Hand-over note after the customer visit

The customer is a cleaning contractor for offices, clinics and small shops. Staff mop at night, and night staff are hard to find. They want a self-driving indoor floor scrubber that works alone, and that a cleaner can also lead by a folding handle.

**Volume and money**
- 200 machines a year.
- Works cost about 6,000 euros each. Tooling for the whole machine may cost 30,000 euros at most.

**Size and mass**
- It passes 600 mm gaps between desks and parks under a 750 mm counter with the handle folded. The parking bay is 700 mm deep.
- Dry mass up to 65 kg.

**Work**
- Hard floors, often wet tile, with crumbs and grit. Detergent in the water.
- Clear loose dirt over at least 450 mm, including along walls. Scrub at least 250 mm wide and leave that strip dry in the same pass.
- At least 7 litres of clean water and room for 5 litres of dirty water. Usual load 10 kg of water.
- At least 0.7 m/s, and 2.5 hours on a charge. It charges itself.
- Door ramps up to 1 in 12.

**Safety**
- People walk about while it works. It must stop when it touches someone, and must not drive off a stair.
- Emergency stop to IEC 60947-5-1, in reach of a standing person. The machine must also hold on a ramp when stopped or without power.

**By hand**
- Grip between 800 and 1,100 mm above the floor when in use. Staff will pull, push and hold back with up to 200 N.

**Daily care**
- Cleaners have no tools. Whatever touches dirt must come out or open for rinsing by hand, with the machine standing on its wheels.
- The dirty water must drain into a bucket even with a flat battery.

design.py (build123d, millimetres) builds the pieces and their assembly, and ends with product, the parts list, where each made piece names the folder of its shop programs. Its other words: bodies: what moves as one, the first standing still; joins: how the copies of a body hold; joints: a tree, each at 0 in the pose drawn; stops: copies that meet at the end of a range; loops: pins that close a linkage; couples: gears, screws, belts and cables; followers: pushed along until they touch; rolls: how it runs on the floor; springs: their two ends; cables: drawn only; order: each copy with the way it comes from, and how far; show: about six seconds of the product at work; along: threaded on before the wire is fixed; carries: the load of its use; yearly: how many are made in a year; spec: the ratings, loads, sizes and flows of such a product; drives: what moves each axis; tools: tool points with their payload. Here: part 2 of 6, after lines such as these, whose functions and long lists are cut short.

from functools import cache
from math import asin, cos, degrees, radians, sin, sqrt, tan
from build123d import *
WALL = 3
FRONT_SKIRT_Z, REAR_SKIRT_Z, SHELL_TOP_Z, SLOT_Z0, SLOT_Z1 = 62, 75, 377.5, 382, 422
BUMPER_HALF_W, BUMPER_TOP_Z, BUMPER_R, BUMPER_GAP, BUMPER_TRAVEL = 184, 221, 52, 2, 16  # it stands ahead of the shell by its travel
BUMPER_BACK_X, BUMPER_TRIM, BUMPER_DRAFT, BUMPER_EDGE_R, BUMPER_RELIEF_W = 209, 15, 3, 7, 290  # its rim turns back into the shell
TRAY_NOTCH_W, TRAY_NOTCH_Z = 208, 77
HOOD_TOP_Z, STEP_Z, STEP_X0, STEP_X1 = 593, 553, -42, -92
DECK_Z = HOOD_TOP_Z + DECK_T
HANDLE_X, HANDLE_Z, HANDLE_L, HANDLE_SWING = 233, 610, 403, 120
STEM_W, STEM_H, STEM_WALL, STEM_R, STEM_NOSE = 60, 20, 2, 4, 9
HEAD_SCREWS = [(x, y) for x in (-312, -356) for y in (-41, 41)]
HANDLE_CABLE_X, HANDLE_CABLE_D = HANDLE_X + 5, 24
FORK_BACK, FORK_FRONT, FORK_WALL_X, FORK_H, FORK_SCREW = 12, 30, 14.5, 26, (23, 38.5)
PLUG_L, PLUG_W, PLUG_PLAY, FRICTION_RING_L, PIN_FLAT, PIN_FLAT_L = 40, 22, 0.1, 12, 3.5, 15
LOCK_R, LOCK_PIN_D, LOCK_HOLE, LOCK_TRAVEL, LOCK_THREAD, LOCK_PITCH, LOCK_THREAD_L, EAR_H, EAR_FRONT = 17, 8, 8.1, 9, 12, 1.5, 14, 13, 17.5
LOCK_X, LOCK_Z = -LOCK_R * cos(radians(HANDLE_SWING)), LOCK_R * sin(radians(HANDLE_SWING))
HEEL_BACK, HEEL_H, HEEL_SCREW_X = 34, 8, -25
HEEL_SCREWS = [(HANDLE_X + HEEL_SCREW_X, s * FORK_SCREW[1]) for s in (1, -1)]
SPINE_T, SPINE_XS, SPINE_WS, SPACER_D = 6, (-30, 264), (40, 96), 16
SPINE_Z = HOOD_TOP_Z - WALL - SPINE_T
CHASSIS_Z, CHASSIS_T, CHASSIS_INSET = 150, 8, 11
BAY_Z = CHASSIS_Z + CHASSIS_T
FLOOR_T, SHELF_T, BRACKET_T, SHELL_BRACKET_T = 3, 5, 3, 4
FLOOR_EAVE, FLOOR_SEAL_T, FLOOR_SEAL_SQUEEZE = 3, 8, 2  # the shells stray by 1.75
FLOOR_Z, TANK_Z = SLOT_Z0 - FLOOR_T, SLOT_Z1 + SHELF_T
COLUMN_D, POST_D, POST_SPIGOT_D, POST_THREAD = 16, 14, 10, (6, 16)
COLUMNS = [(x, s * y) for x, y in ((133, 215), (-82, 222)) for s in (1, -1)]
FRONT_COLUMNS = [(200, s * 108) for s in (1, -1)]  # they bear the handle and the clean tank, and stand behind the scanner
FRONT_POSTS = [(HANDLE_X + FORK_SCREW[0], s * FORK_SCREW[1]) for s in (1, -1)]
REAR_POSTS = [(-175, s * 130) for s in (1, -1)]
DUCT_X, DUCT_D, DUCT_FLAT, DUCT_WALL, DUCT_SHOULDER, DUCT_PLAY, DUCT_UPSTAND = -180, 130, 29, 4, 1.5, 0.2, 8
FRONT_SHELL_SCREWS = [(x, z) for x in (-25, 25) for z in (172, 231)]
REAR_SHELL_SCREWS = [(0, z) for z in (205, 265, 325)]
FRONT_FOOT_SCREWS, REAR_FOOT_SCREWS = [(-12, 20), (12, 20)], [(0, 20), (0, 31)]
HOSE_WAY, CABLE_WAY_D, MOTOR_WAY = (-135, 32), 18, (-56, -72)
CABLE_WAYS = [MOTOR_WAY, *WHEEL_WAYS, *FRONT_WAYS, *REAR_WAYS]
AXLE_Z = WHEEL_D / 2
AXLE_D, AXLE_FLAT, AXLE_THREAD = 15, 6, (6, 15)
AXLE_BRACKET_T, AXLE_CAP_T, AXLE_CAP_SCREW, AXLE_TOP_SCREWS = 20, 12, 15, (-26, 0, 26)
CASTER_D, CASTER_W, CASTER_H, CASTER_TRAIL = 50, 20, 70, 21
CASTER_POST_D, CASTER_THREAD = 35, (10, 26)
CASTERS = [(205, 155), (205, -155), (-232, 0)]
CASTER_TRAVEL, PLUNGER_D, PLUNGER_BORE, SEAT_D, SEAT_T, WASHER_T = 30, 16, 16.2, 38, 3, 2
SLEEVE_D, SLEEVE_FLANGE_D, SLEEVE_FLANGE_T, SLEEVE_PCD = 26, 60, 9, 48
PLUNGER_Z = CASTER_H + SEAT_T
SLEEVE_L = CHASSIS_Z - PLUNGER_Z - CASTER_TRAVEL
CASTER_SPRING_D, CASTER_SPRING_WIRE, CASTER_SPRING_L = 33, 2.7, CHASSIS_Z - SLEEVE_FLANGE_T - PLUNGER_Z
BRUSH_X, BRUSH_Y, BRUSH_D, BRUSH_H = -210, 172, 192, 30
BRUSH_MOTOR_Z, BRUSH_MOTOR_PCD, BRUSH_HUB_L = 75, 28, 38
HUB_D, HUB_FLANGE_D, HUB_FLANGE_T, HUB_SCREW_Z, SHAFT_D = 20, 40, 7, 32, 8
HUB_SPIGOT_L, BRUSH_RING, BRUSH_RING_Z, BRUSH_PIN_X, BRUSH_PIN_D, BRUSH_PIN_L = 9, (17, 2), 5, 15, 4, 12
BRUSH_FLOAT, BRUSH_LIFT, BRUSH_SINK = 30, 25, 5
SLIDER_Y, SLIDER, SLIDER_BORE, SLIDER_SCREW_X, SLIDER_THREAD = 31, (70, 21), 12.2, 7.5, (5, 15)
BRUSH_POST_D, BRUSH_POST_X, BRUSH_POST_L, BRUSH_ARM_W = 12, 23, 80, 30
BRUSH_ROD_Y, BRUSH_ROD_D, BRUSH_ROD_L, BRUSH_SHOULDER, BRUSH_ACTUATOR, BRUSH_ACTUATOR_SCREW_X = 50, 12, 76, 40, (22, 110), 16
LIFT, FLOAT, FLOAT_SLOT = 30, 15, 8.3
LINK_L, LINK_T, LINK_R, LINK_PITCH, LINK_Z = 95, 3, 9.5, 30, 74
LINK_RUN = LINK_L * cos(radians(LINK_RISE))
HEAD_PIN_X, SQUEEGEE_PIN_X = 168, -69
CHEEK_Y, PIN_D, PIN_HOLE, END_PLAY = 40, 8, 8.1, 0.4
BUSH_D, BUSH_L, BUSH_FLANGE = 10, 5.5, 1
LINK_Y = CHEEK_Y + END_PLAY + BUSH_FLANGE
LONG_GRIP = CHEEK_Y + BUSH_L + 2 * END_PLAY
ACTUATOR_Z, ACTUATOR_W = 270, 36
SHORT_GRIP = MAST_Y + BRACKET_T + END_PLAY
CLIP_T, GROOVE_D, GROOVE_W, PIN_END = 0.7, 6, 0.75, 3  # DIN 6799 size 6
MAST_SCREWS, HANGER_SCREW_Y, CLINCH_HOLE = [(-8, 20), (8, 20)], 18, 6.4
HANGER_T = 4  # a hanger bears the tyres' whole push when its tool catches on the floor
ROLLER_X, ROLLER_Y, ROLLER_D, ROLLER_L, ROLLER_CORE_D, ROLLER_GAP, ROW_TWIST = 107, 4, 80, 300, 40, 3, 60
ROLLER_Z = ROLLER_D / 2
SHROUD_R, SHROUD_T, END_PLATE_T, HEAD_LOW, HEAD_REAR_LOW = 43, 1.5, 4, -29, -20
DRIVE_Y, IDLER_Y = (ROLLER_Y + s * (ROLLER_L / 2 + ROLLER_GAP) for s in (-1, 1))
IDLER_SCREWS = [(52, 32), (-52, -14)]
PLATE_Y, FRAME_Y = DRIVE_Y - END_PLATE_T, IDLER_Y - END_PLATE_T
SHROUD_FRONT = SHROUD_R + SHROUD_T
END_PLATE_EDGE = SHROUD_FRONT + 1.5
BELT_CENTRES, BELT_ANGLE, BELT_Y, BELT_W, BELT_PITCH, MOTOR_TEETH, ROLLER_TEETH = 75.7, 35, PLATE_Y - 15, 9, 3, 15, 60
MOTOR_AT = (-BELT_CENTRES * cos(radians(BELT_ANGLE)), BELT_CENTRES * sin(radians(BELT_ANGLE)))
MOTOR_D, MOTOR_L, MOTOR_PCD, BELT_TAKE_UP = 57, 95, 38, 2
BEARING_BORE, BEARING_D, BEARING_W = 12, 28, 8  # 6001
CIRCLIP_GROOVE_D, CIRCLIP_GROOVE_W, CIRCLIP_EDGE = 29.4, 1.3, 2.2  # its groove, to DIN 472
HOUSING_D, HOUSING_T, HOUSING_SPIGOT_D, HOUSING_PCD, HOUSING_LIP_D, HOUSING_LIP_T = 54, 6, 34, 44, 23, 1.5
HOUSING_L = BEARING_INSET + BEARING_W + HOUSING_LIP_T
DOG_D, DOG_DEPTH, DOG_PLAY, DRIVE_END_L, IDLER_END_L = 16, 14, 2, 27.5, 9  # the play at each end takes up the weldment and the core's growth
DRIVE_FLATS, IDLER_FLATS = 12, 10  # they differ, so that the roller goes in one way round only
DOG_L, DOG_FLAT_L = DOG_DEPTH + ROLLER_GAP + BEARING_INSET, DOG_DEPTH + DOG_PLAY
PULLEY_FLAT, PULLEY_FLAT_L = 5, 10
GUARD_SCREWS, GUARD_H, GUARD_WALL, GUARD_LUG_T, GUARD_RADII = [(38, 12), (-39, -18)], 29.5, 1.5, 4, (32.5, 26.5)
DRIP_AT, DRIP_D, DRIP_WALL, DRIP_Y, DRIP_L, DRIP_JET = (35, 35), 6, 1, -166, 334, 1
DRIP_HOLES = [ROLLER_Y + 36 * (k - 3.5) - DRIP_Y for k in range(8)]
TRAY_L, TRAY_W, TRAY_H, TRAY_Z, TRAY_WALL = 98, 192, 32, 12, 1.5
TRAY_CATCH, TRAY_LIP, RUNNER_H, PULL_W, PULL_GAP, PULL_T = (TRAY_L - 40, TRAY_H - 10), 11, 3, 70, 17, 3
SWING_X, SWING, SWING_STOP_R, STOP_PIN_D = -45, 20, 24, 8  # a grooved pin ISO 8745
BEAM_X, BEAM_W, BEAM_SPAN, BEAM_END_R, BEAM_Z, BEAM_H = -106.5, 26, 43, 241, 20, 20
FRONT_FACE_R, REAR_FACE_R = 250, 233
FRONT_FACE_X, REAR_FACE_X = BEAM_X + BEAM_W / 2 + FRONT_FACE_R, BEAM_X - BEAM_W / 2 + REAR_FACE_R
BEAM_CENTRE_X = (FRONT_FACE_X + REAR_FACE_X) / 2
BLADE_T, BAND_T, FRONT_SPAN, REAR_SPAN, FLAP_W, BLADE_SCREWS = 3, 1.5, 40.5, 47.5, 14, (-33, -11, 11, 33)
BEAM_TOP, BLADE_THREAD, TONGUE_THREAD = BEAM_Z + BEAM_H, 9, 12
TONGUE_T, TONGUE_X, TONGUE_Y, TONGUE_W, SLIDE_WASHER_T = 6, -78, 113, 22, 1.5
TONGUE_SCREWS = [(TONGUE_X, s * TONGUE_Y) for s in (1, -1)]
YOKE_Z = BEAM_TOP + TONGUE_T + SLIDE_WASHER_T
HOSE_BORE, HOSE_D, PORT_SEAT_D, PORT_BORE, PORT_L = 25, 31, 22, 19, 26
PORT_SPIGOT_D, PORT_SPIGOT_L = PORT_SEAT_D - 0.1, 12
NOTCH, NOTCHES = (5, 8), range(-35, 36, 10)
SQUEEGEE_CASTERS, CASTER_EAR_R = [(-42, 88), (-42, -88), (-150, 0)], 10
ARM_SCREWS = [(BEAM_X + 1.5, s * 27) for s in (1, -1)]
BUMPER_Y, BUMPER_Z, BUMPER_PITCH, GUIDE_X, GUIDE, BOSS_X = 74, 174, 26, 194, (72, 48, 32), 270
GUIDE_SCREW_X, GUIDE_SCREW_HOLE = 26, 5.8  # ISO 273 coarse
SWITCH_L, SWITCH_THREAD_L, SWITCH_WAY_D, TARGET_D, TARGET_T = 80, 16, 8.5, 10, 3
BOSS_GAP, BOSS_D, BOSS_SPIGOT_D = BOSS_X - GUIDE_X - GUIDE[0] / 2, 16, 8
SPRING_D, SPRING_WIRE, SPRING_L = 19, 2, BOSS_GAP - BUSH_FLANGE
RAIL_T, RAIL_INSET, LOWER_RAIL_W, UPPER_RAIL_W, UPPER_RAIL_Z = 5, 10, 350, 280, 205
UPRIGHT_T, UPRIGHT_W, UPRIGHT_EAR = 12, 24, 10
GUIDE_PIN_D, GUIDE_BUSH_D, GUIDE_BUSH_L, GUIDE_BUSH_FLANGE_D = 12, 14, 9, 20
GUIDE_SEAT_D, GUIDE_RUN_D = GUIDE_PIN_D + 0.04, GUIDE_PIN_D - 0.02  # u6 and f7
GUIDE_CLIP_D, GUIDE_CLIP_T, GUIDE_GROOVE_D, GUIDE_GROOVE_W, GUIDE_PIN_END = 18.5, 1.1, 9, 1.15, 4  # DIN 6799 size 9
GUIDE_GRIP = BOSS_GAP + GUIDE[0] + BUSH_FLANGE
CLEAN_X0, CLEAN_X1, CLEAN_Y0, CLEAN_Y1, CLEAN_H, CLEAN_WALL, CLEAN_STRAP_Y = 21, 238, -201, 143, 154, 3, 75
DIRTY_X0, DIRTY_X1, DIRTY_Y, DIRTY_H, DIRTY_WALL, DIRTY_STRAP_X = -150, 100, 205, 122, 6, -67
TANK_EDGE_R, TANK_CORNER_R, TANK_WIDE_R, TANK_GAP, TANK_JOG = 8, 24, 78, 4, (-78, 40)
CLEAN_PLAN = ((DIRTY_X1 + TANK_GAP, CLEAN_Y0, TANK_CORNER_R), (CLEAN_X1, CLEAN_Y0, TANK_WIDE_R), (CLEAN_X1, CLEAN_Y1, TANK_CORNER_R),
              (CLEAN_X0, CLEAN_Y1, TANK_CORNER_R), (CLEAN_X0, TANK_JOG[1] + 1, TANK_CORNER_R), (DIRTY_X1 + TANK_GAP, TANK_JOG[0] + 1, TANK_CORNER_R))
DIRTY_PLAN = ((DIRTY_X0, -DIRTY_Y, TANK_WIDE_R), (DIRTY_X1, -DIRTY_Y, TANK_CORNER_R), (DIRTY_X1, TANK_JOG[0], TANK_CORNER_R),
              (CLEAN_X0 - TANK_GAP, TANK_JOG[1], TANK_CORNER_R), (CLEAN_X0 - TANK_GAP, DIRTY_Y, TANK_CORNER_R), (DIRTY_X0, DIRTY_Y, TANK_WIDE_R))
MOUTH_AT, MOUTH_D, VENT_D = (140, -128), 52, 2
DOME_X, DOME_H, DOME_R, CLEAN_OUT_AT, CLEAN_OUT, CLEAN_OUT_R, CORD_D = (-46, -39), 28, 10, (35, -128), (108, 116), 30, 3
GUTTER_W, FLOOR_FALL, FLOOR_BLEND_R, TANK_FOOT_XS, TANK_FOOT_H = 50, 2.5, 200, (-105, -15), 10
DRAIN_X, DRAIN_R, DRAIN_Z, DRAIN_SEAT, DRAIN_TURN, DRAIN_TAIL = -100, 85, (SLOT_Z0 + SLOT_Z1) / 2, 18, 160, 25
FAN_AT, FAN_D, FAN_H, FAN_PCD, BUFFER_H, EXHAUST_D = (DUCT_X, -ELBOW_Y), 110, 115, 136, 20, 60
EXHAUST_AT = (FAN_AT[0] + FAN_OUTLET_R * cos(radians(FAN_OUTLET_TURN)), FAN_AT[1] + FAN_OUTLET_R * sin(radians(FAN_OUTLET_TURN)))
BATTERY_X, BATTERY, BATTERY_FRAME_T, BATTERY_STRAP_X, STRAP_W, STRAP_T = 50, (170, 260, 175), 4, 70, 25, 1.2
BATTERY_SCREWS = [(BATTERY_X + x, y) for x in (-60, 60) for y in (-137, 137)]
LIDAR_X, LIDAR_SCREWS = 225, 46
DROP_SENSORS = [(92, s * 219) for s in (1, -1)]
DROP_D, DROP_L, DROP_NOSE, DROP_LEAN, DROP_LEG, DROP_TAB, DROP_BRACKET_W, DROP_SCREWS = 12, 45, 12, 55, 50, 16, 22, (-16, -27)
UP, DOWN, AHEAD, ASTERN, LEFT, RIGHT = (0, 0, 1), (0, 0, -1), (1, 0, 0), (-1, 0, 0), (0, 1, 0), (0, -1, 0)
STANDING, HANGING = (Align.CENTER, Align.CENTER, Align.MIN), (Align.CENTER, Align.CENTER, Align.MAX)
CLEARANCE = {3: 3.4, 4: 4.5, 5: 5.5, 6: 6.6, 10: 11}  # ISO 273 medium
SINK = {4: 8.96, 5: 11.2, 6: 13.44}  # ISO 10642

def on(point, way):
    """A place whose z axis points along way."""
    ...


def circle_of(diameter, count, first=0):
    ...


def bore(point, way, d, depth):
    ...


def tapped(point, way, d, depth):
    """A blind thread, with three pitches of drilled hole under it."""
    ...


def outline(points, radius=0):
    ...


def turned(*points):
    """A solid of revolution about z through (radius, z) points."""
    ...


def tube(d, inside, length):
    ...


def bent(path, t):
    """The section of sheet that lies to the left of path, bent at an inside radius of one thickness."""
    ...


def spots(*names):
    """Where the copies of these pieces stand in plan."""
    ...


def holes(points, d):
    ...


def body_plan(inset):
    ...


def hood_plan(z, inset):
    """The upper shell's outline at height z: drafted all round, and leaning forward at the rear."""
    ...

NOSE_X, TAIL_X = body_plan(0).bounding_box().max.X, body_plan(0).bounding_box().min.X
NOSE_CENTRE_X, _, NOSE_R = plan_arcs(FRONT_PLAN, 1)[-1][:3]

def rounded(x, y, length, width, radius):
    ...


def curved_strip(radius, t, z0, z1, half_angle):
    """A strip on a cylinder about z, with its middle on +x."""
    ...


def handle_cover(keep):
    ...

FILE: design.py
def make_lower_handle_cover():
    with BuildPart() as cover:
        add(handle_cover(Keep.BOTTOM))
        for x, y in HEAD_SCREWS:
            bore((x, y, 0), DOWN, 3.9, 3)
            bore((x, y, -3), DOWN, 7.6, 40)
    return cover.part


FORK_GAP_Y = STEM_W / 2 + BUSH_FLANGE + END_PLAY
FORK_TOP = DECK_Z + FORK_H - HANDLE_Z
FORK_HALF_W = LONG_GRIP - END_PLAY
PIN_SCREW_Y = -FORK_SCREW[1]


def make_handle_fork():
    y, gap, foot = FORK_HALF_W, FORK_GAP_Y, FORK_TOP - FORK_H
    with BuildPart() as fork:
        with BuildSketch(Plane.XY.offset(foot)):
            add(outline([(-HEEL_BACK, -y), (FORK_FRONT, -y), (FORK_FRONT, y), (-HEEL_BACK, y), (-HEEL_BACK, gap),
                         (FORK_WALL_X, gap), (FORK_WALL_X, -gap), (-HEEL_BACK, -gap)], 5.5))
            holes([(x - HANDLE_X, across) for x, across in FRONT_POSTS + HEEL_SCREWS], CLEARANCE[6])
        extrude(amount=FORK_H + EAR_H)
        with BuildSketch(Plane.XY.offset(FORK_TOP)):  # all but the ear
            add(outline([(-HEEL_BACK, -y), (FORK_FRONT, -y), (FORK_FRONT, y), (EAR_FRONT, y), (EAR_FRONT, gap), (-HEEL_BACK, gap)]))
        extrude(amount=EAR_H, mode=Mode.SUBTRACT)
        with Locations((-FORK_BACK - HEEL_BACK / 2, 0, foot + HEEL_H)):
            Box(HEEL_BACK, 2 * y, FORK_H + EAR_H, align=STANDING, mode=Mode.SUBTRACT)
        Box(4 * FORK_H, 2 * gap, STEM_H, rotation=(0, HANDLE_SWING, 0), mode=Mode.SUBTRACT)  # the raised stem lies flat on this face
        bore((0, -y, 0), LEFT, PIN_HOLE, 2 * y)
        bore((LOCK_X, gap, LOCK_Z), LEFT, LOCK_THREAD, y)
        bore((0, PIN_SCREW_Y, 0), UP, 5, FORK_TOP)
    return fork.part


def make_deck_spine():
    """Under the upper shell. It takes the 80 N m that a 200 N pull on the raised handle puts into the fork"""
    half = [(SPINE_XS[0], SPINE_WS[0] / 2), (HANDLE_X - 2 * HEEL_BACK, SPINE_WS[1] / 2), (SPINE_XS[1], SPINE_WS[1] / 2)]
    with BuildPart() as spine:
        with BuildSketch():
            add(outline(half + [(x, -y) for x, y in half[::-1]], 9))
            holes(FRONT_POSTS, CLEARANCE[6])
            holes(HEEL_SCREWS, 6)
            holes([(HANDLE_CABLE_X, 0)], HANDLE_CABLE_D - 1)
        extrude(amount=SPINE_T)
    return spine.part


def make_fork_spacer():
    """It fills the upper shell's thickness, so that the fork's screws clamp metal only"""
    return tube(SPACER_D, CLEARANCE[6], WALL)


# ---------------------------------------------------------------- Frame
def strap_slots(x, y0, y1, width, turn=0):
    with Locations(Rot(0, 0, turn)), Locations((x, y0 - width / 2), (x, y1 + width / 2)):
        RectangleRounded(STRAP_W + 5, width, 2, mode=Mode.SUBTRACT)


def make_chassis():
    with BuildPart() as chassis:
        with BuildSketch():
            add(body_plan(CHASSIS_INSET))
            for side in (1, -1):
                with Locations(Pos(BRUSH_X, side * BRUSH_Y) * Rot(0, 0, side * 135) * Pos(20, 0)):
                    SlotCenterToCenter(40, 42, mode=Mode.SUBTRACT)
                # Room for the bumper's uprights and rim, pushed home
                for x, y, width in ((BOSS_X - BUMPER_TRAVEL, BUMPER_Y + BUMPER_PITCH / 2, UPRIGHT_W + 6), (BUMPER_BACK_X, BUMPER_HALF_W + 8, 32)):
                    with Locations((x - 3, side * y)):
                        RectangleRounded(40, width, 3, align=(Align.MIN, Align.CENTER), mode=Mode.SUBTRACT)
            strap_slots(BATTERY_STRAP_X, -BATTERY[1] / 2, BATTERY[1] / 2, 8)
            holes([HOSE_WAY], 64)
            holes(spots("Actuator"), 30)
            holes(spots("Brush actuator"), BRUSH_ROD_D + 2)
            holes(CABLE_WAYS, CABLE_WAY_D)
            holes([FAN_AT], EXHAUST_D)  # a foam sleeve leads the motor's cooling air down through here
            holes([EXHAUST_AT], HOSE_D + 3)
            holes(DROP_SENSORS, DROP_D)
            holes(spots("Drop bracket screw")[4:], CLEARANCE[4])
            holes(CASTERS[:2], CLEARANCE[10])
            holes(CASTERS[2:], PLUNGER_D + 1)
            holes(spots("Column screw", "Axle bracket screw", "Brush post screw"), CLEARANCE[6])
            holes(spots("Fan buffer"), 6)
            holes(spots("Bracket screw", "Mast screw", "Guide screw", "Sleeve screw"), 5)
            holes(spots("Unit screw, thread lock", "Battery frame screw", "Brush actuator screw"), 4)
            holes(spots("Board standoff"), 3)
        extrude(amount=CHASSIS_T)
        with Locations(*[(x, y, CHASSIS_T) for x, y in spots("Hanger screw")]):
            CounterSinkHole(CLEARANCE[5] / 2, SINK[5] / 2, counter_sink_angle=90)
    return chassis.part


def duct_plan(inset):
    """Round, with a flat toward the dirty tank."""
    with BuildSketch() as plan:
        with Locations((DUCT_X, 0)):
            Circle(DUCT_D / 2 - inset)
        split(bisect_by=Plane.YZ.offset(DUCT_X + DUCT_FLAT - inset), keep=Keep.BOTTOM)
        fillet(plan.vertices().group_by(Axis.X)[-1], 15 - inset)
    return plan.sketch


def make_slot_floor():
    """The roof of the electrics. It overhangs the shells, and duct, scanner and screws are bedded in sealant, so what is spilt above drips off outside."""
    with BuildPart() as floor:
        with BuildSketch():
            add(body_plan(-FLOOR_EAVE))
            holes(COLUMNS + FRONT_COLUMNS, CLEARANCE[6])
            holes(spots("Drop bracket screw")[:4], CLEARANCE[4])
            holes(spots("Lidar screw"), CLEARANCE[3])
            holes([(LIDAR_X, 0)], 18)
            add(duct_plan(DUCT_SHOULDER - DUCT_PLAY), mode=Mode.SUBTRACT)
        extrude(amount=FLOOR_T)
    return floor.part


def make_tank_shelf():
    with BuildPart() as shelf:
        with BuildSketch():
            add(hood_plan(TANK_Z, WALL + 2))
            holes(COLUMNS + FRONT_POSTS + REAR_POSTS, CLEARANCE[6])
            add(duct_plan(DUCT_SHOULDER - DUCT_PLAY), mode=Mode.SUBTRACT)
            strap_slots(CLEAN_STRAP_Y, -CLEAN_X1, -CLEAN_X0, 5, 90)
            strap_slots(DIRTY_STRAP_X, -DIRTY_Y, DIRTY_Y, 5)
            add(rounded(DRAIN_X - 15, -DRAIN_R, 68, 38, 8), mode=Mode.SUBTRACT)
            holes(spots("Junction screw", "Holder screw"), 4)
        extrude(amount=SHELF_T)
        with Locations(*[(x, y, SHELF_T) for x, y in FRONT_COLUMNS]):
            CounterSinkHole(CLEARANCE[6] / 2, SINK[6] / 2, counter_sink_angle=90)
    return shelf.part


def pillar(d, length, threads):
    """Round bar, tapped at both ends."""
    with BuildPart() as bar:
        Cylinder(d / 2, length, align=STANDING)
        tapped((0, 0, 0), UP, *threads)
        tapped((0, 0, length), DOWN, *threads)
    return bar.part


def make_column():
    return pillar(COLUMN_D, FLOOR_Z - BAY_Z, POST_THREAD)


def make_slot_post():
    return tube(COLUMN_D, CLEARANCE[6], SLOT_Z1 - SLOT_Z0)


def make_front_deck_post():
    return pillar(POST_D, SPINE_Z - TANK_Z, POST_THREAD)


def make_rear_deck_post():
    """Its spigot passes through the upper shell, so that the screw draws the deck onto metal."""
    r, s, length = POST_D / 2, POST_SPIGOT_D / 2, STEP_Z - TANK_Z
    with BuildPart() as post:
        add(turned((0, 0), (r, 0), (r, length - WALL), (s, length - WALL), (s, length - 0.5), (s - 0.5, length), (0, length)))
        tapped((0, 0, 0), UP, *POST_THREAD)
        tapped((0, 0, length), DOWN, *POST_THREAD)
    return post.part


def make_slot_duct():
    """It stands up above the shelf, so that no water follows the loom down."""
    with BuildPart() as duct:
        extrude(Plane.XY.offset(FLOOR_Z) * duct_plan(DUCT_SHOULDER), TANK_Z + DUCT_UPSTAND - FLOOR_Z)
        chamfer(duct.edges().filter_by(Plane.XY), 0.5)
        extrude(Plane.XY.offset(SLOT_Z0) * duct_plan(0), SLOT_Z1 - SLOT_Z0)
        extrude(duct_plan(DUCT_WALL), HOOD_TOP_Z, mode=Mode.SUBTRACT)
    return duct.part


def drop_seat(along=DROP_TAB):
    """On the outer face of a drop bracket's tab; z is the sensor's beam."""
    return Pos(0, 0, -DROP_LEG) * Rot(0, 180 - DROP_LEAN, 0) * Pos(along, 0)


def make_drop_bracket():
    tip = drop_seat(DROP_TAB + DROP_BRACKET_W / 2).position
    with BuildPart() as bracket:
        with BuildSketch(Plane.XZ):
            add(bent([(tip.X, tip.Z), (0, -DROP_LEG), (0, 0), (DROP_SCREWS[-1] - 7, 0)], SHELL_BRACKET_T))
        extrude(amount=DROP_BRACKET_W / 2, both=True)
        with Locations(drop_seat()):
            Cylinder(DROP_D / 2, 3 * SHELL_BRACKET_T, mode=Mode.SUBTRACT)
        for x in DROP_SCREWS:
            bore((x, 0, 0), DOWN, 4, SHELL_BRACKET_T)
    return bracket.part


def shell_bracket(width, shell_screws, foot_screws):
    top, foot = max(z for _, z in shell_screws) + 10, max(y for _, y in foot_screws) + 8
    with BuildPart() as bracket:
        with BuildSketch(Plane.YZ):
            add(bent([(0, top), (0, BAY_Z), (foot, BAY_Z)], SHELL_BRACKET_T))
        extrude(amount=width / 2, both=True)
        for x, z in shell_screws:
            bore((x, 0, z), LEFT, 4, SHELL_BRACKET_T)
        for x, y in foot_screws:
            bore((x, y, BAY_Z), UP, CLEARANCE[5], SHELL_BRACKET_T)
    return bracket.part


def make_front_shell_bracket():
    return shell_bracket(70, FRONT_SHELL_SCREWS, FRONT_FOOT_SCREWS)


def make_rear_shell_bracket():
    return shell_bracket(22, REAR_SHELL_SCREWS, REAR_FOOT_SCREWS)


def make_battery_frame():
    with BuildPart() as frame:
        with BuildSketch():
            RectangleRounded(BATTERY[0] + 18, BATTERY[1] + 28, 6)
            Rectangle(BATTERY[0] + 0.6, BATTERY[1] + 0.6, mode=Mode.SUBTRACT)
            with Locations((BATTERY_STRAP_X - BATTERY_X, 0)):
                Rectangle(STRAP_W + 5, BATTERY[1] + 6, mode=Mode.SUBTRACT)
            holes([(x - BATTERY_X, y) for x, y in BATTERY_SCREWS], CLEARANCE[4])
        extrude(amount=BATTERY_FRAME_T)
    return frame.part


def make_bumper_guide():
    length, width, height = GUIDE
    with BuildPart() as guide:
        with BuildSketch():
            RectangleRounded(length, width, 2)
            holes([(-GUIDE_SCREW_X, 0), (GUIDE_SCREW_X, 0)], GUIDE_SCREW_HOLE)
        extrude(amount=height / 2, both=True)
        bore((-length / 2, BUMPER_PITCH / 2, 0), AHEAD, GUIDE_BUSH_D, length)
        bore((-length / 2, -BUMPER_PITCH / 2, 0), AHEAD, 8, length)  # M8 x 1: the switch is set by screwing it in
        bore((length / 2, -BUMPER_PITCH / 2, 0), ASTERN, SWITCH_WAY_D, length - SWITCH_THREAD_L)
    return guide.part


def make_bumper_spring():
    return tube(SPRING_D, SPRING_D - 2 * SPRING_WIRE, SPRING_L)


def bumper_rail(width):
    """The plan of a rail of the frame; the skin is bonded to its front edge."""
    with BuildSketch() as plan:
        with Locations((BUMPER_TRAVEL, 0)):
            add(body_plan(WALL))
        holes([(NOSE_CENTRE_X, 0)], 2 * (NOSE_R - RAIL_INSET))
        Rectangle(4 * NOSE_X, width, mode=Mode.INTERSECT)
    return plan.sketch


def make_upper_bumper_rail():
    with BuildPart() as rail:
        extrude(bumper_rail(UPPER_RAIL_W), RAIL_T)
    return rail.part


def make_lower_bumper_rail():
    """It backs the edge that meets shoes and kerbs. Two hollows pass the head's links."""
    with BuildPart() as rail:
        with BuildSketch():
            add(bumper_rail(LOWER_RAIL_W))
            with Locations(*[(HEAD_PIN_X + LINK_RUN + LINK_R + BUMPER_TRAVEL, s * LINK_Y) for s in (1, -1)]):
                RectangleRounded(40, 15, 5, align=(Align.MAX, Align.CENTER), mode=Mode.SUBTRACT)
        extrude(amount=RAIL_T)
    return rail.part


def make_bumper_upright():
    """About the guide pin. It is welded between the rails, and its ear carries the boss."""
    half, low, high, tip = UPRIGHT_W / 2, TRAY_NOTCH_Z + RAIL_T - BUMPER_Z, UPPER_RAIL_Z - BUMPER_Z, -BUMPER_PITCH - BOSS_D / 2 - 1
    with BuildPart() as upright:
        with BuildSketch(Plane.YZ):
            add(outline([(half, low), (half, high), (-half, high), (-half, UPRIGHT_EAR), (tip, UPRIGHT_EAR), (tip, -UPRIGHT_EAR), (-half, -UPRIGHT_EAR), (-half, low)]))
            fillet(vertices().filter_by(lambda v: low < v.Y < high), 6)
            holes([(0, 0)], GUIDE_PIN_D)
            holes([(-BUMPER_PITCH, 0)], BOSS_SPIGOT_D)
        extrude(amount=UPRIGHT_T / 2, both=True)
    return upright.part


def make_bumper_pin(seat_d=GUIDE_SEAT_D, run_d=GUIDE_RUN_D):
    """Its seat, under z = 0, is pressed into the upright."""
    seat, run, g, tip, end = seat_d / 2, run_d / 2, GUIDE_GROOVE_D / 2, GUIDE_PIN_D / 2 - 0.5, GUIDE_GRIP + GUIDE_PIN_END
    return turned((0, -UPRIGHT_T), (tip, -UPRIGHT_T), (seat, seat - tip - UPRIGHT_T), (seat, 0), (run, 1), (run, GUIDE_GRIP), (g, GUIDE_GRIP),
                  (g, GUIDE_GRIP + GUIDE_GROOVE_W), (run, GUIDE_GRIP + GUIDE_GROOVE_W), (run, end + tip - run), (tip, end), (0, end))


def make_bumper_boss():
    """It carries the switch's magnet and ends the stroke; its spigot lies under z = 0."""
    r, s, pocket, nose = BOSS_D / 2, BOSS_SPIGOT_D / 2 - 0.1, TARGET_D / 2 + 0.2, BOSS_GAP - BUMPER_TRAVEL
    return turned((0, 2 - UPRIGHT_T), (s - 0.5, 2 - UPRIGHT_T), (s, 2.5 - UPRIGHT_T), (s, 0), (r, 0), (r, nose), (pocket, nose), (pocket, nose - TARGET_T - 0.3),
                  (0, nose - TARGET_T - 0.3))


def make_bumper_target():
    return disc(TARGET_D, TARGET_T)


# ---------------------------------------------------------------- Running gear and side brushes
def make_axle_bracket():
    """About the axle. The cap presses the axle's flat, which takes the motor's torque."""
    top, low = CHASSIS_Z - AXLE_Z, 0.5 - AXLE_FLAT
    with BuildPart() as bracket:
        with BuildSketch(Plane.XZ):
            add(outline([(-23, low), (23, low), (23, 20), (35, top - 22), (35, top), (-35, top), (-35, top - 22), (-23, 20)]))
            fillet(vertices().filter_by(lambda v: low < v.Y < top), 20)
            with Locations((0, -10)):
                SlotCenterToCenter(20, AXLE_D, rotation=90, mode=Mode.SUBTRACT)
        extrude(amount=AXLE_BRACKET_T / 2, both=True)
        for x in AXLE_TOP_SCREWS:
            tapped((x, 0, top), DOWN, *AXLE_THREAD)
        for x in (-AXLE_CAP_SCREW, AXLE_CAP_SCREW):
            tapped((x, 0, low), UP, *AXLE_THREAD)
    return bracket.part


def make_axle_cap():
    with BuildPart() as cap:
        with BuildSketch():
            RectangleRounded(48, AXLE_BRACKET_T, 3)
            holes([(-AXLE_CAP_SCREW, 0), (AXLE_CAP_SCREW, 0)], CLEARANCE[6])
        extrude(amount=AXLE_CAP_T)
    return cap.part


def make_caster_post():
    return pillar(CASTER_POST_D, CHASSIS_Z - CASTER_H, CASTER_THREAD)


def make_caster_plunger():
    return pillar(PLUNGER_D, BAY_Z - PLUNGER_Z, CASTER_THREAD)


def make_caster_sleeve():
    """It guides the plunger and the spring, and its end stops the stroke."""
    inside, r, flange = PLUNGER_BORE / 2, SLEEVE_D / 2, SLEEVE_FLANGE_D / 2
    with BuildPart() as sleeve:
        add(turned((inside, 0), (flange, 0), (flange, SLEEVE_FLANGE_T), (r, SLEEVE_FLANGE_T), (r, SLEEVE_L - 1), (r - 1, SLEEVE_L),
                   (inside + 0.5, SLEEVE_L), (inside, SLEEVE_L - 0.5)))
        for x, y in circle_of(SLEEVE_PCD, 3, 90):
            bore((x, y, 0), UP, CLEARANCE[5], SLEEVE_FLANGE_T)
    return sleeve.part


def make_spring_seat():
    return tube(SEAT_D, 10.5, SEAT_T)


def make_caster_spring():
    return tube(CASTER_SPRING_D, CASTER_SPRING_D - 2 * CASTER_SPRING_WIRE, CASTER_SPRING_L)


def make_brush_bracket():
    with BuildPart() as bracket:
        with BuildSketch():
            Circle(20)
            RectangleRounded(BRUSH_ARM_W, BRUSH_ROD_Y + 11, 8, align=(Align.CENTER, Align.MIN))
            holes([(0, 0)], 22.2)
            holes(circle_of(BRUSH_MOTOR_PCD, 4, 45), CLEARANCE[3])
            holes([(s * SLIDER_SCREW_X, SLIDER_Y) for s in (1, -1)], CLEARANCE[5])
            holes([(0, BRUSH_ROD_Y)], PIN_D + 1.5)
        extrude(amount=BRACKET_T)
    return bracket.part


def make_brush_slider():
    """Its top meets the chassis at the end of the float."""
    with BuildPart() as slider:
        with BuildSketch():
            RectangleRounded(*SLIDER, 6)
            holes([(s * BRUSH_POST_X, 0) for s in (1, -1)], SLIDER_BORE)
        extrude(amount=CHASSIS_Z - BRUSH_MOTOR_Z - BRUSH_FLOAT)
        for x in (-SLIDER_SCREW_X, SLIDER_SCREW_X):
            tapped((x, 0, 0), UP, *SLIDER_THREAD)
    return slider.part


def make_brush_post():
    """The posts go in standing in their slider, which spaces them while they are screwed tight."""
    r = BRUSH_POST_D / 2
    with BuildPart() as post:
        add(turned((0, -BRUSH_POST_L), (r - 1, -BRUSH_POST_L), (r, 1 - BRUSH_POST_L), (r, 0), (0, 0)))
        tapped((0, 0, 0), DOWN, *POST_THREAD)
    return post.part


def make_brush_hub():
    """Its set screw bears on the shaft's flat. The spigot for the brush lies under z = 0, and closes the bore against water."""
    r, inside, end = HUB_D / 2, SHAFT_D / 2, -HUB_SPIGOT_L
    g, low, high = BRUSH_RING[0] / 2 + 0.1, -BRUSH_RING_Z - 0.65 * BRUSH_RING[1], -BRUSH_RING_Z + 0.65 * BRUSH_RING[1]
    with BuildPart() as hub:
        add(turned((0, end), (r - 1, end), (r, end + 1), (r, low), (g, low), (g, high), (r, high), (r, 0),
                   (HUB_FLANGE_D / 2, 0), (HUB_FLANGE_D / 2, HUB_FLANGE_T), (r, HUB_FLANGE_T), (r, BRUSH_HUB_L - 0.5),
                   (r - 0.5, BRUSH_HUB_L), (inside + 0.5, BRUSH_HUB_L), (inside, BRUSH_HUB_L - 0.5), (inside, HUB_FLANGE_T), (0, HUB_FLANGE_T)))
        bore((0, 0, HUB_SCREW_Z), LEFT, 4, r)
        for x in (-BRUSH_PIN_X, BRUSH_PIN_X):
            bore((x, 0, 0), UP, BRUSH_PIN_D, HUB_FLANGE_T)
    return hub.part


# ---------------------------------------------------------------- Lifts
def make_lift_link():
    top = LINK_R + 2 * LINK_T + 0.5
    with BuildPart() as link:
        with BuildSketch(Plane.YZ):
            add(bent([(-LINK_Y, -LINK_R - 1), (-LINK_Y, top - LINK_T), (LINK_Y, top - LINK_T), (LINK_Y, -LINK_R - 1)], LINK_T))
        extrude(amount=LINK_L + 20, both=True)
        with BuildSketch(Plane.XZ):
            with Locations((LINK_L / 2, 0)):
                SlotCenterToCenter(LINK_L, 2 * LINK_R)
                Rectangle(LINK_L - 36, top + 1, align=(Align.CENTER, Align.MIN))
            holes([(0, 0), (LINK_L, 0)], BUSH_D)
        extrude(amount=50, both=True, mode=Mode.INTERSECT)
    return link.part


def make_link_hanger():
    low, y = LINK_Z + LIFT / 2, CHEEK_Y
    with BuildPart() as hanger:
        with BuildSketch(Plane.YZ):
            add(bent([(y, low - 12), (y, CHASSIS_Z), (-y, CHASSIS_Z), (-y, low - 12)], HANGER_T))
        extrude(amount=12, both=True)
        with BuildSketch(Plane.XZ):
            with Locations((0, low - 10)):
                RectangleRounded(22, 100, 10.5, align=(Align.CENTER, Align.MIN))
            holes([(0, low), (0, low + LINK_PITCH)], PIN_HOLE)
        extrude(amount=50, both=True, mode=Mode.INTERSECT)
        for side in (1, -1):
            bore((0, side * HANGER_SCREW_Y, CHASSIS_Z), DOWN, CLINCH_HOLE, HANGER_T)  # for M5 clinch nuts
    return hanger.part


def make_actuator_mast():
    with BuildPart() as mast:
        with BuildSketch(Plane.YZ):
            add(bent([(0, ACTUATOR_Z + 2 * FLOAT + 12), (0, BAY_Z), (29, BAY_Z)], BRACKET_T))
        extrude(amount=15, both=True)
        fillet(mast.edges().filter_by(Axis.Y).group_by(Axis.Z)[-1], 10)
        with BuildSketch(Plane.XZ):
            with Locations((0, ACTUATOR_Z + FLOAT)):
                SlotOverall(2 * FLOAT + PIN_D, FLOAT_SLOT, rotation=90)
        extrude(amount=-BRACKET_T, mode=Mode.SUBTRACT)
        for x, y in MAST_SCREWS:
            bore((x, y, BAY_Z), UP, CLEARANCE[5], BRACKET_T)
    return mast.part


def pivot_pin(grip):
    """Bright bar with a groove for an E-clip at grip to each side of its middle."""
    r, g, end = PIN_D / 2, GROOVE_D / 2, grip + PIN_END
    half = [(r, grip), (g, grip), (g, grip + GROOVE_W), (r, grip + GROOVE_W), (r, end - 0.5), (r - 0.5, end), (0, end)]
    return turned(*half, *[(x, -z) for x, z in half[::-1]])


def make_link_pin():
    return pivot_pin(LONG_GRIP)


def make_handle_pin():
    """A set screw on its flat holds it against the friction rings"""
    with BuildPart() as pin:
        add(pivot_pin(LONG_GRIP))
        with Locations((0, PIN_FLAT + PIN_D / 2, -LONG_GRIP - PIN_END)):
            Box(PIN_D, PIN_D, PIN_FLAT_L, align=STANDING, mode=Mode.SUBTRACT)
    return pin.part


def make_actuator_pin():
    return pivot_pin(SHORT_GRIP)


# ---------------------------------------------------------------- Roller head, about the roller's axis
def shroud_mouth():
    """The opening to the debris tray, on the shroud's front."""
    with BuildSketch(Plane.YZ.offset(SHROUD_FRONT)) as mouth:
        with Locations((0, TRAY_Z + TRAY_H - ROLLER_Z)):
            RectangleRounded(TRAY_W - 6, 60, 4, align=(Align.CENTER, Align.MAX))
    return mouth.sketch


def make_roller_shroud():
    r, a = SHROUD_R, radians(BELT_ANGLE)
    with BuildPart() as shroud:
        with BuildSketch(Plane.XZ.offset(-FRAME_Y)):
            add(bent([(-r, HEAD_REAR_LOW), (-r, r * tan(a / 2)), (-r * tan(radians(45) - a / 2), r), (r, r), (r, HEAD_LOW)], SHROUD_T))
        extrude(amount=FRAME_Y - DRIVE_Y)
        extrude(shroud_mouth(), SHROUD_T, dir=ASTERN, mode=Mode.SUBTRACT)
    return shroud.part


def make_drive_plate():
    edge = END_PLATE_EDGE
    with BuildPart() as plate:
        with BuildSketch(Plane.XZ):
            add(outline([(-edge, HEAD_REAR_LOW - 3), (-30, HEAD_LOW), (edge, HEAD_LOW), (edge, edge), (-edge, edge)], 3))
            with Locations(MOTOR_AT):
                Circle(MOTOR_D / 2 + 1)
                for points, width in (([(0, 0)], 25.4), (circle_of(MOTOR_PCD, 4, 45 - BELT_ANGLE), CLEARANCE[4])):
                    with Locations(*points):  # the motor slides to tension the belt
                        SlotCenterToCenter(BELT_TAKE_UP, width, rotation=-BELT_ANGLE, mode=Mode.SUBTRACT)
            holes([(0, 0)], HOUSING_SPIGOT_D + 0.3)
            holes(circle_of(HOUSING_PCD, 2) + GUARD_SCREWS, 4)
            holes([DRIP_AT], DRIP_D + 0.2)
        extrude(amount=END_PLATE_T)
    return plate.part


def idler_outline():
    """Its front edge and the ear for the thumb screw clear the left caster's wheel with the head at its lowest."""
    x, z = IDLER_SCREWS[0]
    top, reach, edge = SHROUD_FRONT + 6, x + 8, END_PLATE_EDGE
    return outline([(-reach, HEAD_LOW), (edge, HEAD_LOW), (edge, z - 18), (reach, z - 6), (reach, top), (-25, top), (-reach, 0)], 3)

def make_end_frame():
    """Welded to the shroud's left end, and open for the roller."""
    with BuildPart() as frame:
        with BuildSketch(Plane.XZ):
            add(idler_outline())
            with Locations((0, -ROLLER_Z / 2)):
                SlotCenterToCenter(ROLLER_Z, ROLLER_D + 3, rotation=90, mode=Mode.SUBTRACT)
            holes(IDLER_SCREWS, 5)
            holes([DRIP_AT], DRIP_D + 0.2)
        extrude(amount=END_PLATE_T)
    return frame.part


def make_idler_plate():
    with BuildPart() as plate:
        with BuildSketch(Plane.XZ):
            add(idler_outline())
            holes([(0, 0)], HOUSING_SPIGOT_D + 0.3)
            holes(circle_of(HOUSING_PCD, 2), 4)
            holes(IDLER_SCREWS, CLEARANCE[5])
            holes([DRIP_AT], DRIP_D + 4)  # it passes over the drip tube's cap
        extrude(amount=END_PLATE_T)
    return plate.part


def make_head_yoke():
    x, z, y = HEAD_PIN_X - ROLLER_X, LINK_Z - ROLLER_Z, CHEEK_Y
    with BuildPart() as yoke:
        with BuildSketch(Plane.XY.offset(z - 10)):
            add(bent([(x + 10, y), (SHROUD_FRONT, y), (SHROUD_FRONT, -y), (x + 10, -y)], BRACKET_T))
        extrude(amount=LINK_PITCH + 20)
        fillet(yoke.edges().filter_by(Axis.Y).group_by(Axis.X)[-1], 6)
        for height in (z, z + LINK_PITCH):
            bore((x, -y, height), LEFT, PIN_HOLE, 2 * y)
    return yoke.part


def make_tray_holder():
    y, top = TRAY_W / 2 + 0.6, TRAY_H + 0.8
    with BuildPart() as holder:
        with BuildSketch(Plane.YZ):
            add(bent([(TRAY_LIP - y, 0), (-y, 0), (-y, top), (y, top), (y, 0), (y - TRAY_LIP, 0)], SHROUD_T))
        extrude(amount=TRAY_L - 4)
        bore((TRAY_CATCH[0], -TRAY_W, TRAY_CATCH[1]), LEFT, 6, 2 * TRAY_W)
    return holder.part


def make_debris_tray():
    front, between_lips = TRAY_L + 0.5, TRAY_W / 2 - TRAY_LIP - 1
    with BuildPart() as tray:
        with Locations((front - TRAY_L / 2, 0, 0)):
            Box(TRAY_L, TRAY_W, TRAY_H, align=STANDING)
        fillet(tray.edges().filter_by(Axis.X).group_by(Axis.Z)[0], 2)
        with Locations((front - TRAY_L / 2, 0, TRAY_WALL)):
            Box(TRAY_L - 2 * TRAY_WALL, TRAY_W - 2 * TRAY_WALL, TRAY_H, align=STANDING, mode=Mode.SUBTRACT)
            with GridLocations(28, 22, 4, 7):  # the water drains back to the floor, ahead of the squeegee
                Hole(1)
        with Locations((0, 0, 9)):  # the roller throws debris in over a low sill
            Box(10, TRAY_W - 2 * TRAY_WALL, TRAY_H, align=STANDING, mode=Mode.SUBTRACT)
        with BuildSketch(Plane.XZ):
            add(outline([(2, 9), (0.5, 9), (-16, -RUNNER_H), (-13.5, -RUNNER_H), (2, 7.5)]))  # ramp
        extrude(amount=between_lips, both=True)
        with BuildSketch(*[Plane.XZ.offset(side * (between_lips - 4)) for side in (1, -1)]):  # runners lift the head over a ridge, and keep its steel off the floor
            add(outline([(8, 0), (20, -RUNNER_H), (front - 10, -RUNNER_H), (front, 0)]))
        extrude(amount=4, both=True)
        with Locations((front - TRAY_WALL / 2, 0, 2)):  # wider than the holder, so the tray doesn't go in back to front
            Box(TRAY_WALL, TRAY_W + 6, TRAY_H - 4, align=STANDING)
        with BuildSketch(Plane.XY.offset(10)) as pull:  # open above and below, for three fingers
            with Locations((front, 0)):
                RectangleRounded(2 * (PULL_GAP + PULL_T), PULL_W, 4 + PULL_T)
                RectangleRounded(2 * PULL_GAP, PULL_W - 2 * PULL_T, 4, mode=Mode.SUBTRACT)
            split(bisect_by=Plane.YZ.offset(front))
        extrude(pull.sketch, 10)
        for side in (1, -1):  # pips that click into the holder
            with Locations(on((TRAY_CATCH[0], side * TRAY_W / 2, TRAY_CATCH[1]), (0, side, 0))):
                Cone(3.4, 1.6, 1.8, align=STANDING)
    return tray.part


def make_drip_tube():
    with BuildPart() as drip:
        add(tube(DRIP_D, DRIP_D - 2 * DRIP_WALL, DRIP_L))
        for z in DRIP_HOLES:
            bore((0, 0, z), RIGHT, DRIP_JET, DRIP_D)
    return drip.part


def make_bearing_housing():
    """With a K7 seat for a 6001 bearing. Its lip lies outboard, and takes the roller's end thrust; a circlip holds the bearing inboard"""
    seat, mouth, s, lip = BEARING_D / 2 - 0.003, -END_PLATE_T, HOUSING_SPIGOT_D / 2, HOUSING_LIP_D / 2
    top = mouth + HOUSING_L
    with BuildPart() as housing:
        add(turned((seat + 0.5, mouth), (s - 0.5, mouth), (s, mouth + 0.5), (s, 0), (HOUSING_D / 2, 0), (HOUSING_D / 2, HOUSING_T),
                   (s, HOUSING_T), (s, top - 0.5), (s - 0.5, top), (lip, top), (lip, top - HOUSING_LIP_T), (seat, top - HOUSING_LIP_T), (seat, mouth + 0.5)))
        bore((0, 0, mouth + CIRCLIP_EDGE), UP, CIRCLIP_GROOVE_D, CIRCLIP_GROOVE_W)
        for x, y in circle_of(HOUSING_PCD, 2):
            bore((x, y, 0), UP, CLEARANCE[4], HOUSING_T)
    return housing.part


def roller_stub(flats, length):
    """A journal of this length with an m5 bearing seat, behind a dog with two flats that slips into the roller's core."""
    r, seat, j = DOG_D / 2, BEARING_BORE / 2 + 0.005, BEARING_BORE / 2 - 0.01
    journal = [(seat, BEARING_W), (j, BEARING_W + 0.5), (j, length - 0.5)] if length > 2 * BEARING_W else [(seat, length - 0.5)]
    with BuildPart() as stub:
        add(turned((0, -DOG_L), (r - 1, -DOG_L), (r, 1 - DOG_L), (r, 0), (seat, 0), *journal, (j - 0.5, length), (0, length)))
        with Locations(*[(s * (flats / 2 + 5), 0, -DOG_L) for s in (1, -1)]):
            Box(10, DOG_D, DOG_FLAT_L, align=STANDING, mode=Mode.SUBTRACT)
    return stub.part


def make_drive_stub():
    with BuildPart() as stub:
        add(roller_stub(DRIVE_FLATS, DRIVE_END_L))
        with Locations((PULLEY_FLAT + 5, 0, DRIVE_END_L)):
            Box(10, DOG_D, PULLEY_FLAT_L, align=HANGING, mode=Mode.SUBTRACT)
    return stub.part


def make_idler_stub():
    return roller_stub(IDLER_FLATS, IDLER_END_L)


def belt_outline(big, small):
    """Round the roller's pulley at the origin and the motor's on +x."""
    lean = asin((big - small) / BELT_CENTRES)
    (ax, ay), (bx, by) = (big * sin(lean), big * cos(lean)), (BELT_CENTRES + small * sin(lean), small * cos(lean))
    with BuildSketch() as shape:
        with BuildLine():
            Line((bx, by), (ax, ay))
            ThreePointArc((ax, ay), (-big, 0), (ax, -ay))
            Line((ax, -ay), (bx, -by))
            ThreePointArc((bx, -by), (BELT_CENTRES + small, 0), (bx, by))
        make_face()
    return shape.sketch


def make_belt_guard():
    """It stands on its rim."""
    toward_motor, lugs = Rot(0, 0, 180 - BELT_ANGLE), [Vector(at) for at in GUARD_SCREWS]
    with BuildPart() as guard:
        extrude(toward_motor * belt_outline(*GUARD_RADII), GUARD_H, dir=UP)
        fillet(guard.edges().group_by(Axis.Z)[-1], GUARD_WALL)
        with BuildSketch():
            for lug in lugs:
                SlotCenterPoint(lug * 0.85, lug, 11)
            holes(lugs, CLEARANCE[4])
        extrude(amount=GUARD_LUG_T)
        extrude(toward_motor * belt_outline(*[r - GUARD_WALL for r in GUARD_RADII]), GUARD_H - GUARD_WALL, dir=UP, mode=Mode.SUBTRACT)
    return guard.part


# ---------------------------------------------------------------- Squeegee
def blade_screw_places(front, proud):
    """Radial places on the beam's front or rear face."""
    centre, radius, way = (FRONT_FACE_X, FRONT_FACE_R - proud, AHEAD) if front else (REAR_FACE_X, REAR_FACE_R + proud, ASTERN)
    return [Pos(centre, 0) * Rot(0, 0, angle) * on((-radius, 0, BEAM_Z + BEAM_H / 2), way) for angle in BLADE_SCREWS]


def beam_ends():
    return [Pos(BEAM_CENTRE_X, 0) * Rot(0, 0, -side * BEAM_SPAN) * on((-BEAM_END_R, 0, BEAM_Z + BEAM_H / 2), (0, side, 0)) for side in (1, -1)]


def make_squeegee_beam():
    with BuildPart() as beam:
        with BuildSketch(Plane.XY.offset(BEAM_Z)):
            with Locations((REAR_FACE_X, 0)):
                Circle(REAR_FACE_R)
            holes([(FRONT_FACE_X, 0)], 2 * FRONT_FACE_R)
            add(outline([(BEAM_CENTRE_X, 0), *[(BEAM_CENTRE_X - 300, side * 300 * tan(radians(BEAM_SPAN))) for side in (1, -1)]]), mode=Mode.INTERSECT)
            holes([(BEAM_X, 0)], PORT_SEAT_D)
        extrude(amount=BEAM_H)
        for at in blade_screw_places(True, 0.1) + blade_screw_places(False, 0.1):
            tapped(at.position, -at.z_axis.direction, 4, BLADE_THREAD + 0.1)
        for at in beam_ends():
            tapped(at.position, -at.z_axis.direction, 4, BLADE_THREAD)
        for x, y in TONGUE_SCREWS + ARM_SCREWS:
            tapped((x, y, BEAM_TOP), DOWN, 5, TONGUE_THREAD)
    return beam.part


def squeegee_strip(radius, t, z0, span, notches=()):
    with BuildPart() as strip:
        add(curved_strip(radius, t, z0, BEAM_TOP - 0.5, span))
        for angle in BLADE_SCREWS:
            way = Vector(AHEAD).rotate(Axis.Z, angle)
            bore(way * (radius - 1) + Vector(0, 0, BEAM_Z + BEAM_H / 2), way, CLEARANCE[4], t + 2)
        for angle in notches:
            with Locations(Rot(0, 0, angle) * Pos(radius, 0, 0)):
                Box(4 * t, NOTCH[0], 2 * NOTCH[1], mode=Mode.SUBTRACT)
    return strip.part


def make_front_blade():
    return squeegee_strip(FRONT_FACE_R - BLADE_T, BLADE_T, 0, FRONT_SPAN, NOTCHES)


def make_rear_blade():
    return squeegee_strip(REAR_FACE_R, BLADE_T, 0, REAR_SPAN)


def make_front_blade_band():
    return squeegee_strip(FRONT_FACE_R - BLADE_T - BAND_T, BAND_T, BEAM_Z, FRONT_SPAN)


def make_rear_blade_band():
    return squeegee_strip(REAR_FACE_R + BLADE_T, BAND_T, BEAM_Z, REAR_SPAN)


def make_end_flap():
    """It closes the suction chamber between the blades' tips, so that the air comes in by the notches."""
    with BuildPart() as flap:
        with BuildSketch():
            with Locations((0, -BEAM_Z - BEAM_H / 2)):
                Rectangle(FLAP_W, BEAM_TOP - 0.5, align=(Align.CENTER, Align.MIN))
            holes([(0, 0)], CLEARANCE[4])
        extrude(amount=BLADE_T)
    return flap.part


def make_suction_port():
    r, s, inside = HOSE_BORE / 2, PORT_SPIGOT_D / 2, PORT_BORE / 2
    return turned((inside, -PORT_SPIGOT_L), (s - 0.5, -PORT_SPIGOT_L), (s, 0.5 - PORT_SPIGOT_L), (s, 0), (r, 0), (r, PORT_L - 1), (r - 1, PORT_L), (inside, PORT_L))


def make_squeegee_tongue():
    """With its two thumb screws eased, the beam slides astern out of the slots, to be rinsed."""
    back, front, end = TONGUE_X - TONGUE_W / 2, TONGUE_X + TONGUE_W / 2, TONGUE_Y + 13
    (ear_x, ear_y), r = SQUEEGEE_CASTERS[0], CASTER_EAR_R
    half = [(SWING_X + 16, 16), (front, 40), (front, ear_y - r), (ear_x + r, ear_y - r), (ear_x + r, ear_y + r), (front, ear_y + r), (front, end), (back, end)]
    with BuildPart() as tongue:
        with BuildSketch():
            add(outline(half + [(x, -y) for x, y in half[::-1]], 8))
            with Locations(*[(back, y) for _, y in TONGUE_SCREWS]):
                SlotCenterToCenter(TONGUE_W, CLEARANCE[5], mode=Mode.SUBTRACT)
            holes([(SWING_X, 0), *SQUEEGEE_CASTERS[:2]], 6)
            holes([(SWING_X - SWING_STOP_R, 0)], STOP_PIN_D)
        extrude(amount=TONGUE_T)
    return tongue.part


def make_squeegee_arm():
    """It straddles the suction port and carries the rear caster."""
    (tail_x, _), (x, y), r = SQUEEGEE_CASTERS[2], ARM_SCREWS[0], CASTER_EAR_R
    half = [(x + r, y + r), (x - r, y + r), (tail_x - r, r)]
    with BuildPart() as arm:
        with BuildSketch():
            add(outline(half + [(u, -v) for u, v in half[::-1]], 6))
            with Locations((BEAM_X + r, 0)):
                SlotCenterToCenter(2 * r, HOSE_D + 5, mode=Mode.SUBTRACT)
            holes(ARM_SCREWS, CLEARANCE[5])
            holes(SQUEEGEE_CASTERS[2:], 6)
        extrude(amount=TONGUE_T)
    return arm.part


def make_squeegee_yoke():
    x, y, top, front = SQUEEGEE_PIN_X, CHEEK_Y, LINK_Z + LINK_PITCH + 10, SWING_X + 16
    with BuildPart() as yoke:
        with BuildSketch(Plane.YZ):
            add(bent([(-y, top + 1), (-y, YOKE_Z), (y, YOKE_Z), (y, top + 1)], BRACKET_T))
        extrude(amount=-100)
        with BuildSketch(Plane.XZ):
            add(outline([(x - 11, 30), (front, 30), (front, 66), (x + 11, 72), (x + 11, top), (x - 11, top)], 5))
            holes([(x, LINK_Z), (x, LINK_Z + LINK_PITCH)], PIN_HOLE)
        extrude(amount=50, both=True, mode=Mode.INTERSECT)
        bore((SWING_X, 0, YOKE_Z), UP, BUSH_D, BRACKET_T)
        with BuildSketch(Plane.XY.offset(YOKE_Z)):  # the stop pin runs in this slot
            reach = SWING - degrees(0.25 / SWING_STOP_R)
            with BuildLine(mode=Mode.PRIVATE) as path:
                CenterArc((SWING_X, 0), SWING_STOP_R, 180 - reach, 2 * reach)
            SlotArc(path.edge(), STOP_PIN_D + 0.5)
        extrude(amount=BRACKET_T, mode=Mode.SUBTRACT)
    return yoke.part


def make_slide_washer():
    return tube(30, BUSH_D + 0.3, SLIDE_WASHER_T)


# ---------------------------------------------------------------- Tanks
def tank_plan(corners, inset):
    with BuildSketch() as plan:
        add(outline([(x, y) for x, y, _ in corners]))
        for x, y, radius in corners:
            fillet(plan.vertices().sort_by_distance((x, y, 0))[0], radius)
        if inset:
            offset(amount=-inset)
    return plan.sketch


def clean_tank_body(inset):
    with BuildPart() as body:
        extrude(Plane.XY.offset(inset) * tank_plan(CLEAN_PLAN, inset), CLEAN_H - 2 * inset, dir=UP)
        fillet(body.edges().filter_by(Plane.XY), TANK_EDGE_R - inset)
    return body.part


def dirty_tank_body(inset):
    far, top = 300, DIRTY_H + DOME_H
    rise = (far - GUTTER_W / 2) * tan(radians(FLOOR_FALL))
    with BuildPart() as body:
        extrude(tank_plan(DIRTY_PLAN, inset), far, both=True)
        with BuildSketch(Plane.XZ) as roof:
            add(outline([(-far, -10), (far, -10), (far, top), (DOME_X[1], top), (DOME_X[0], DIRTY_H), (-far, DIRTY_H)]))
            fillet(roof.vertices().filter_by(lambda v: abs(v.X) < far), DOME_R)
            if inset:
                offset(amount=-inset)
        extrude(amount=far, both=True, mode=Mode.INTERSECT)
        with BuildSketch(Plane.YZ.shift_origin((0, -DRAIN_R, inset))) as floor:
            add(outline([(-far, rise), (-GUTTER_W / 2, 0), (GUTTER_W / 2, 0), (far, rise), (far, far), (-far, far)]))
            fillet(floor.vertices().group_by(Axis.Y)[0], FLOOR_BLEND_R)
        extrude(amount=far, both=True, mode=Mode.INTERSECT)
        walls = body.faces().filter_by(lambda f: f.bounding_box().size.Z > 2 * DOME_H)
        fillet([e for e in body.edges() if sum(e in f.edges() for f in walls) == 1], TANK_EDGE_R - inset)
    return body.part


def clean_out(grow):
    return rounded(0, 0, CLEAN_OUT[0] + 2 * grow, CLEAN_OUT[1] + 2 * grow, CLEAN_OUT_R + grow)


def clean_tank_mouth():
    return Plane((*MOUTH_AT, CLEAN_H - 10)), rounded(0, 0, MOUTH_D, MOUTH_D, MOUTH_D / 2)


def dirty_tank_mouth():
    return Plane((*CLEAN_OUT_AT, DIRTY_H)), clean_out(0)


def tank_ports(fittings):
    return [([Pos(0, 0, -TANK_Z) * at for at in PLACES[name]], d) for name, d in fittings.items()]
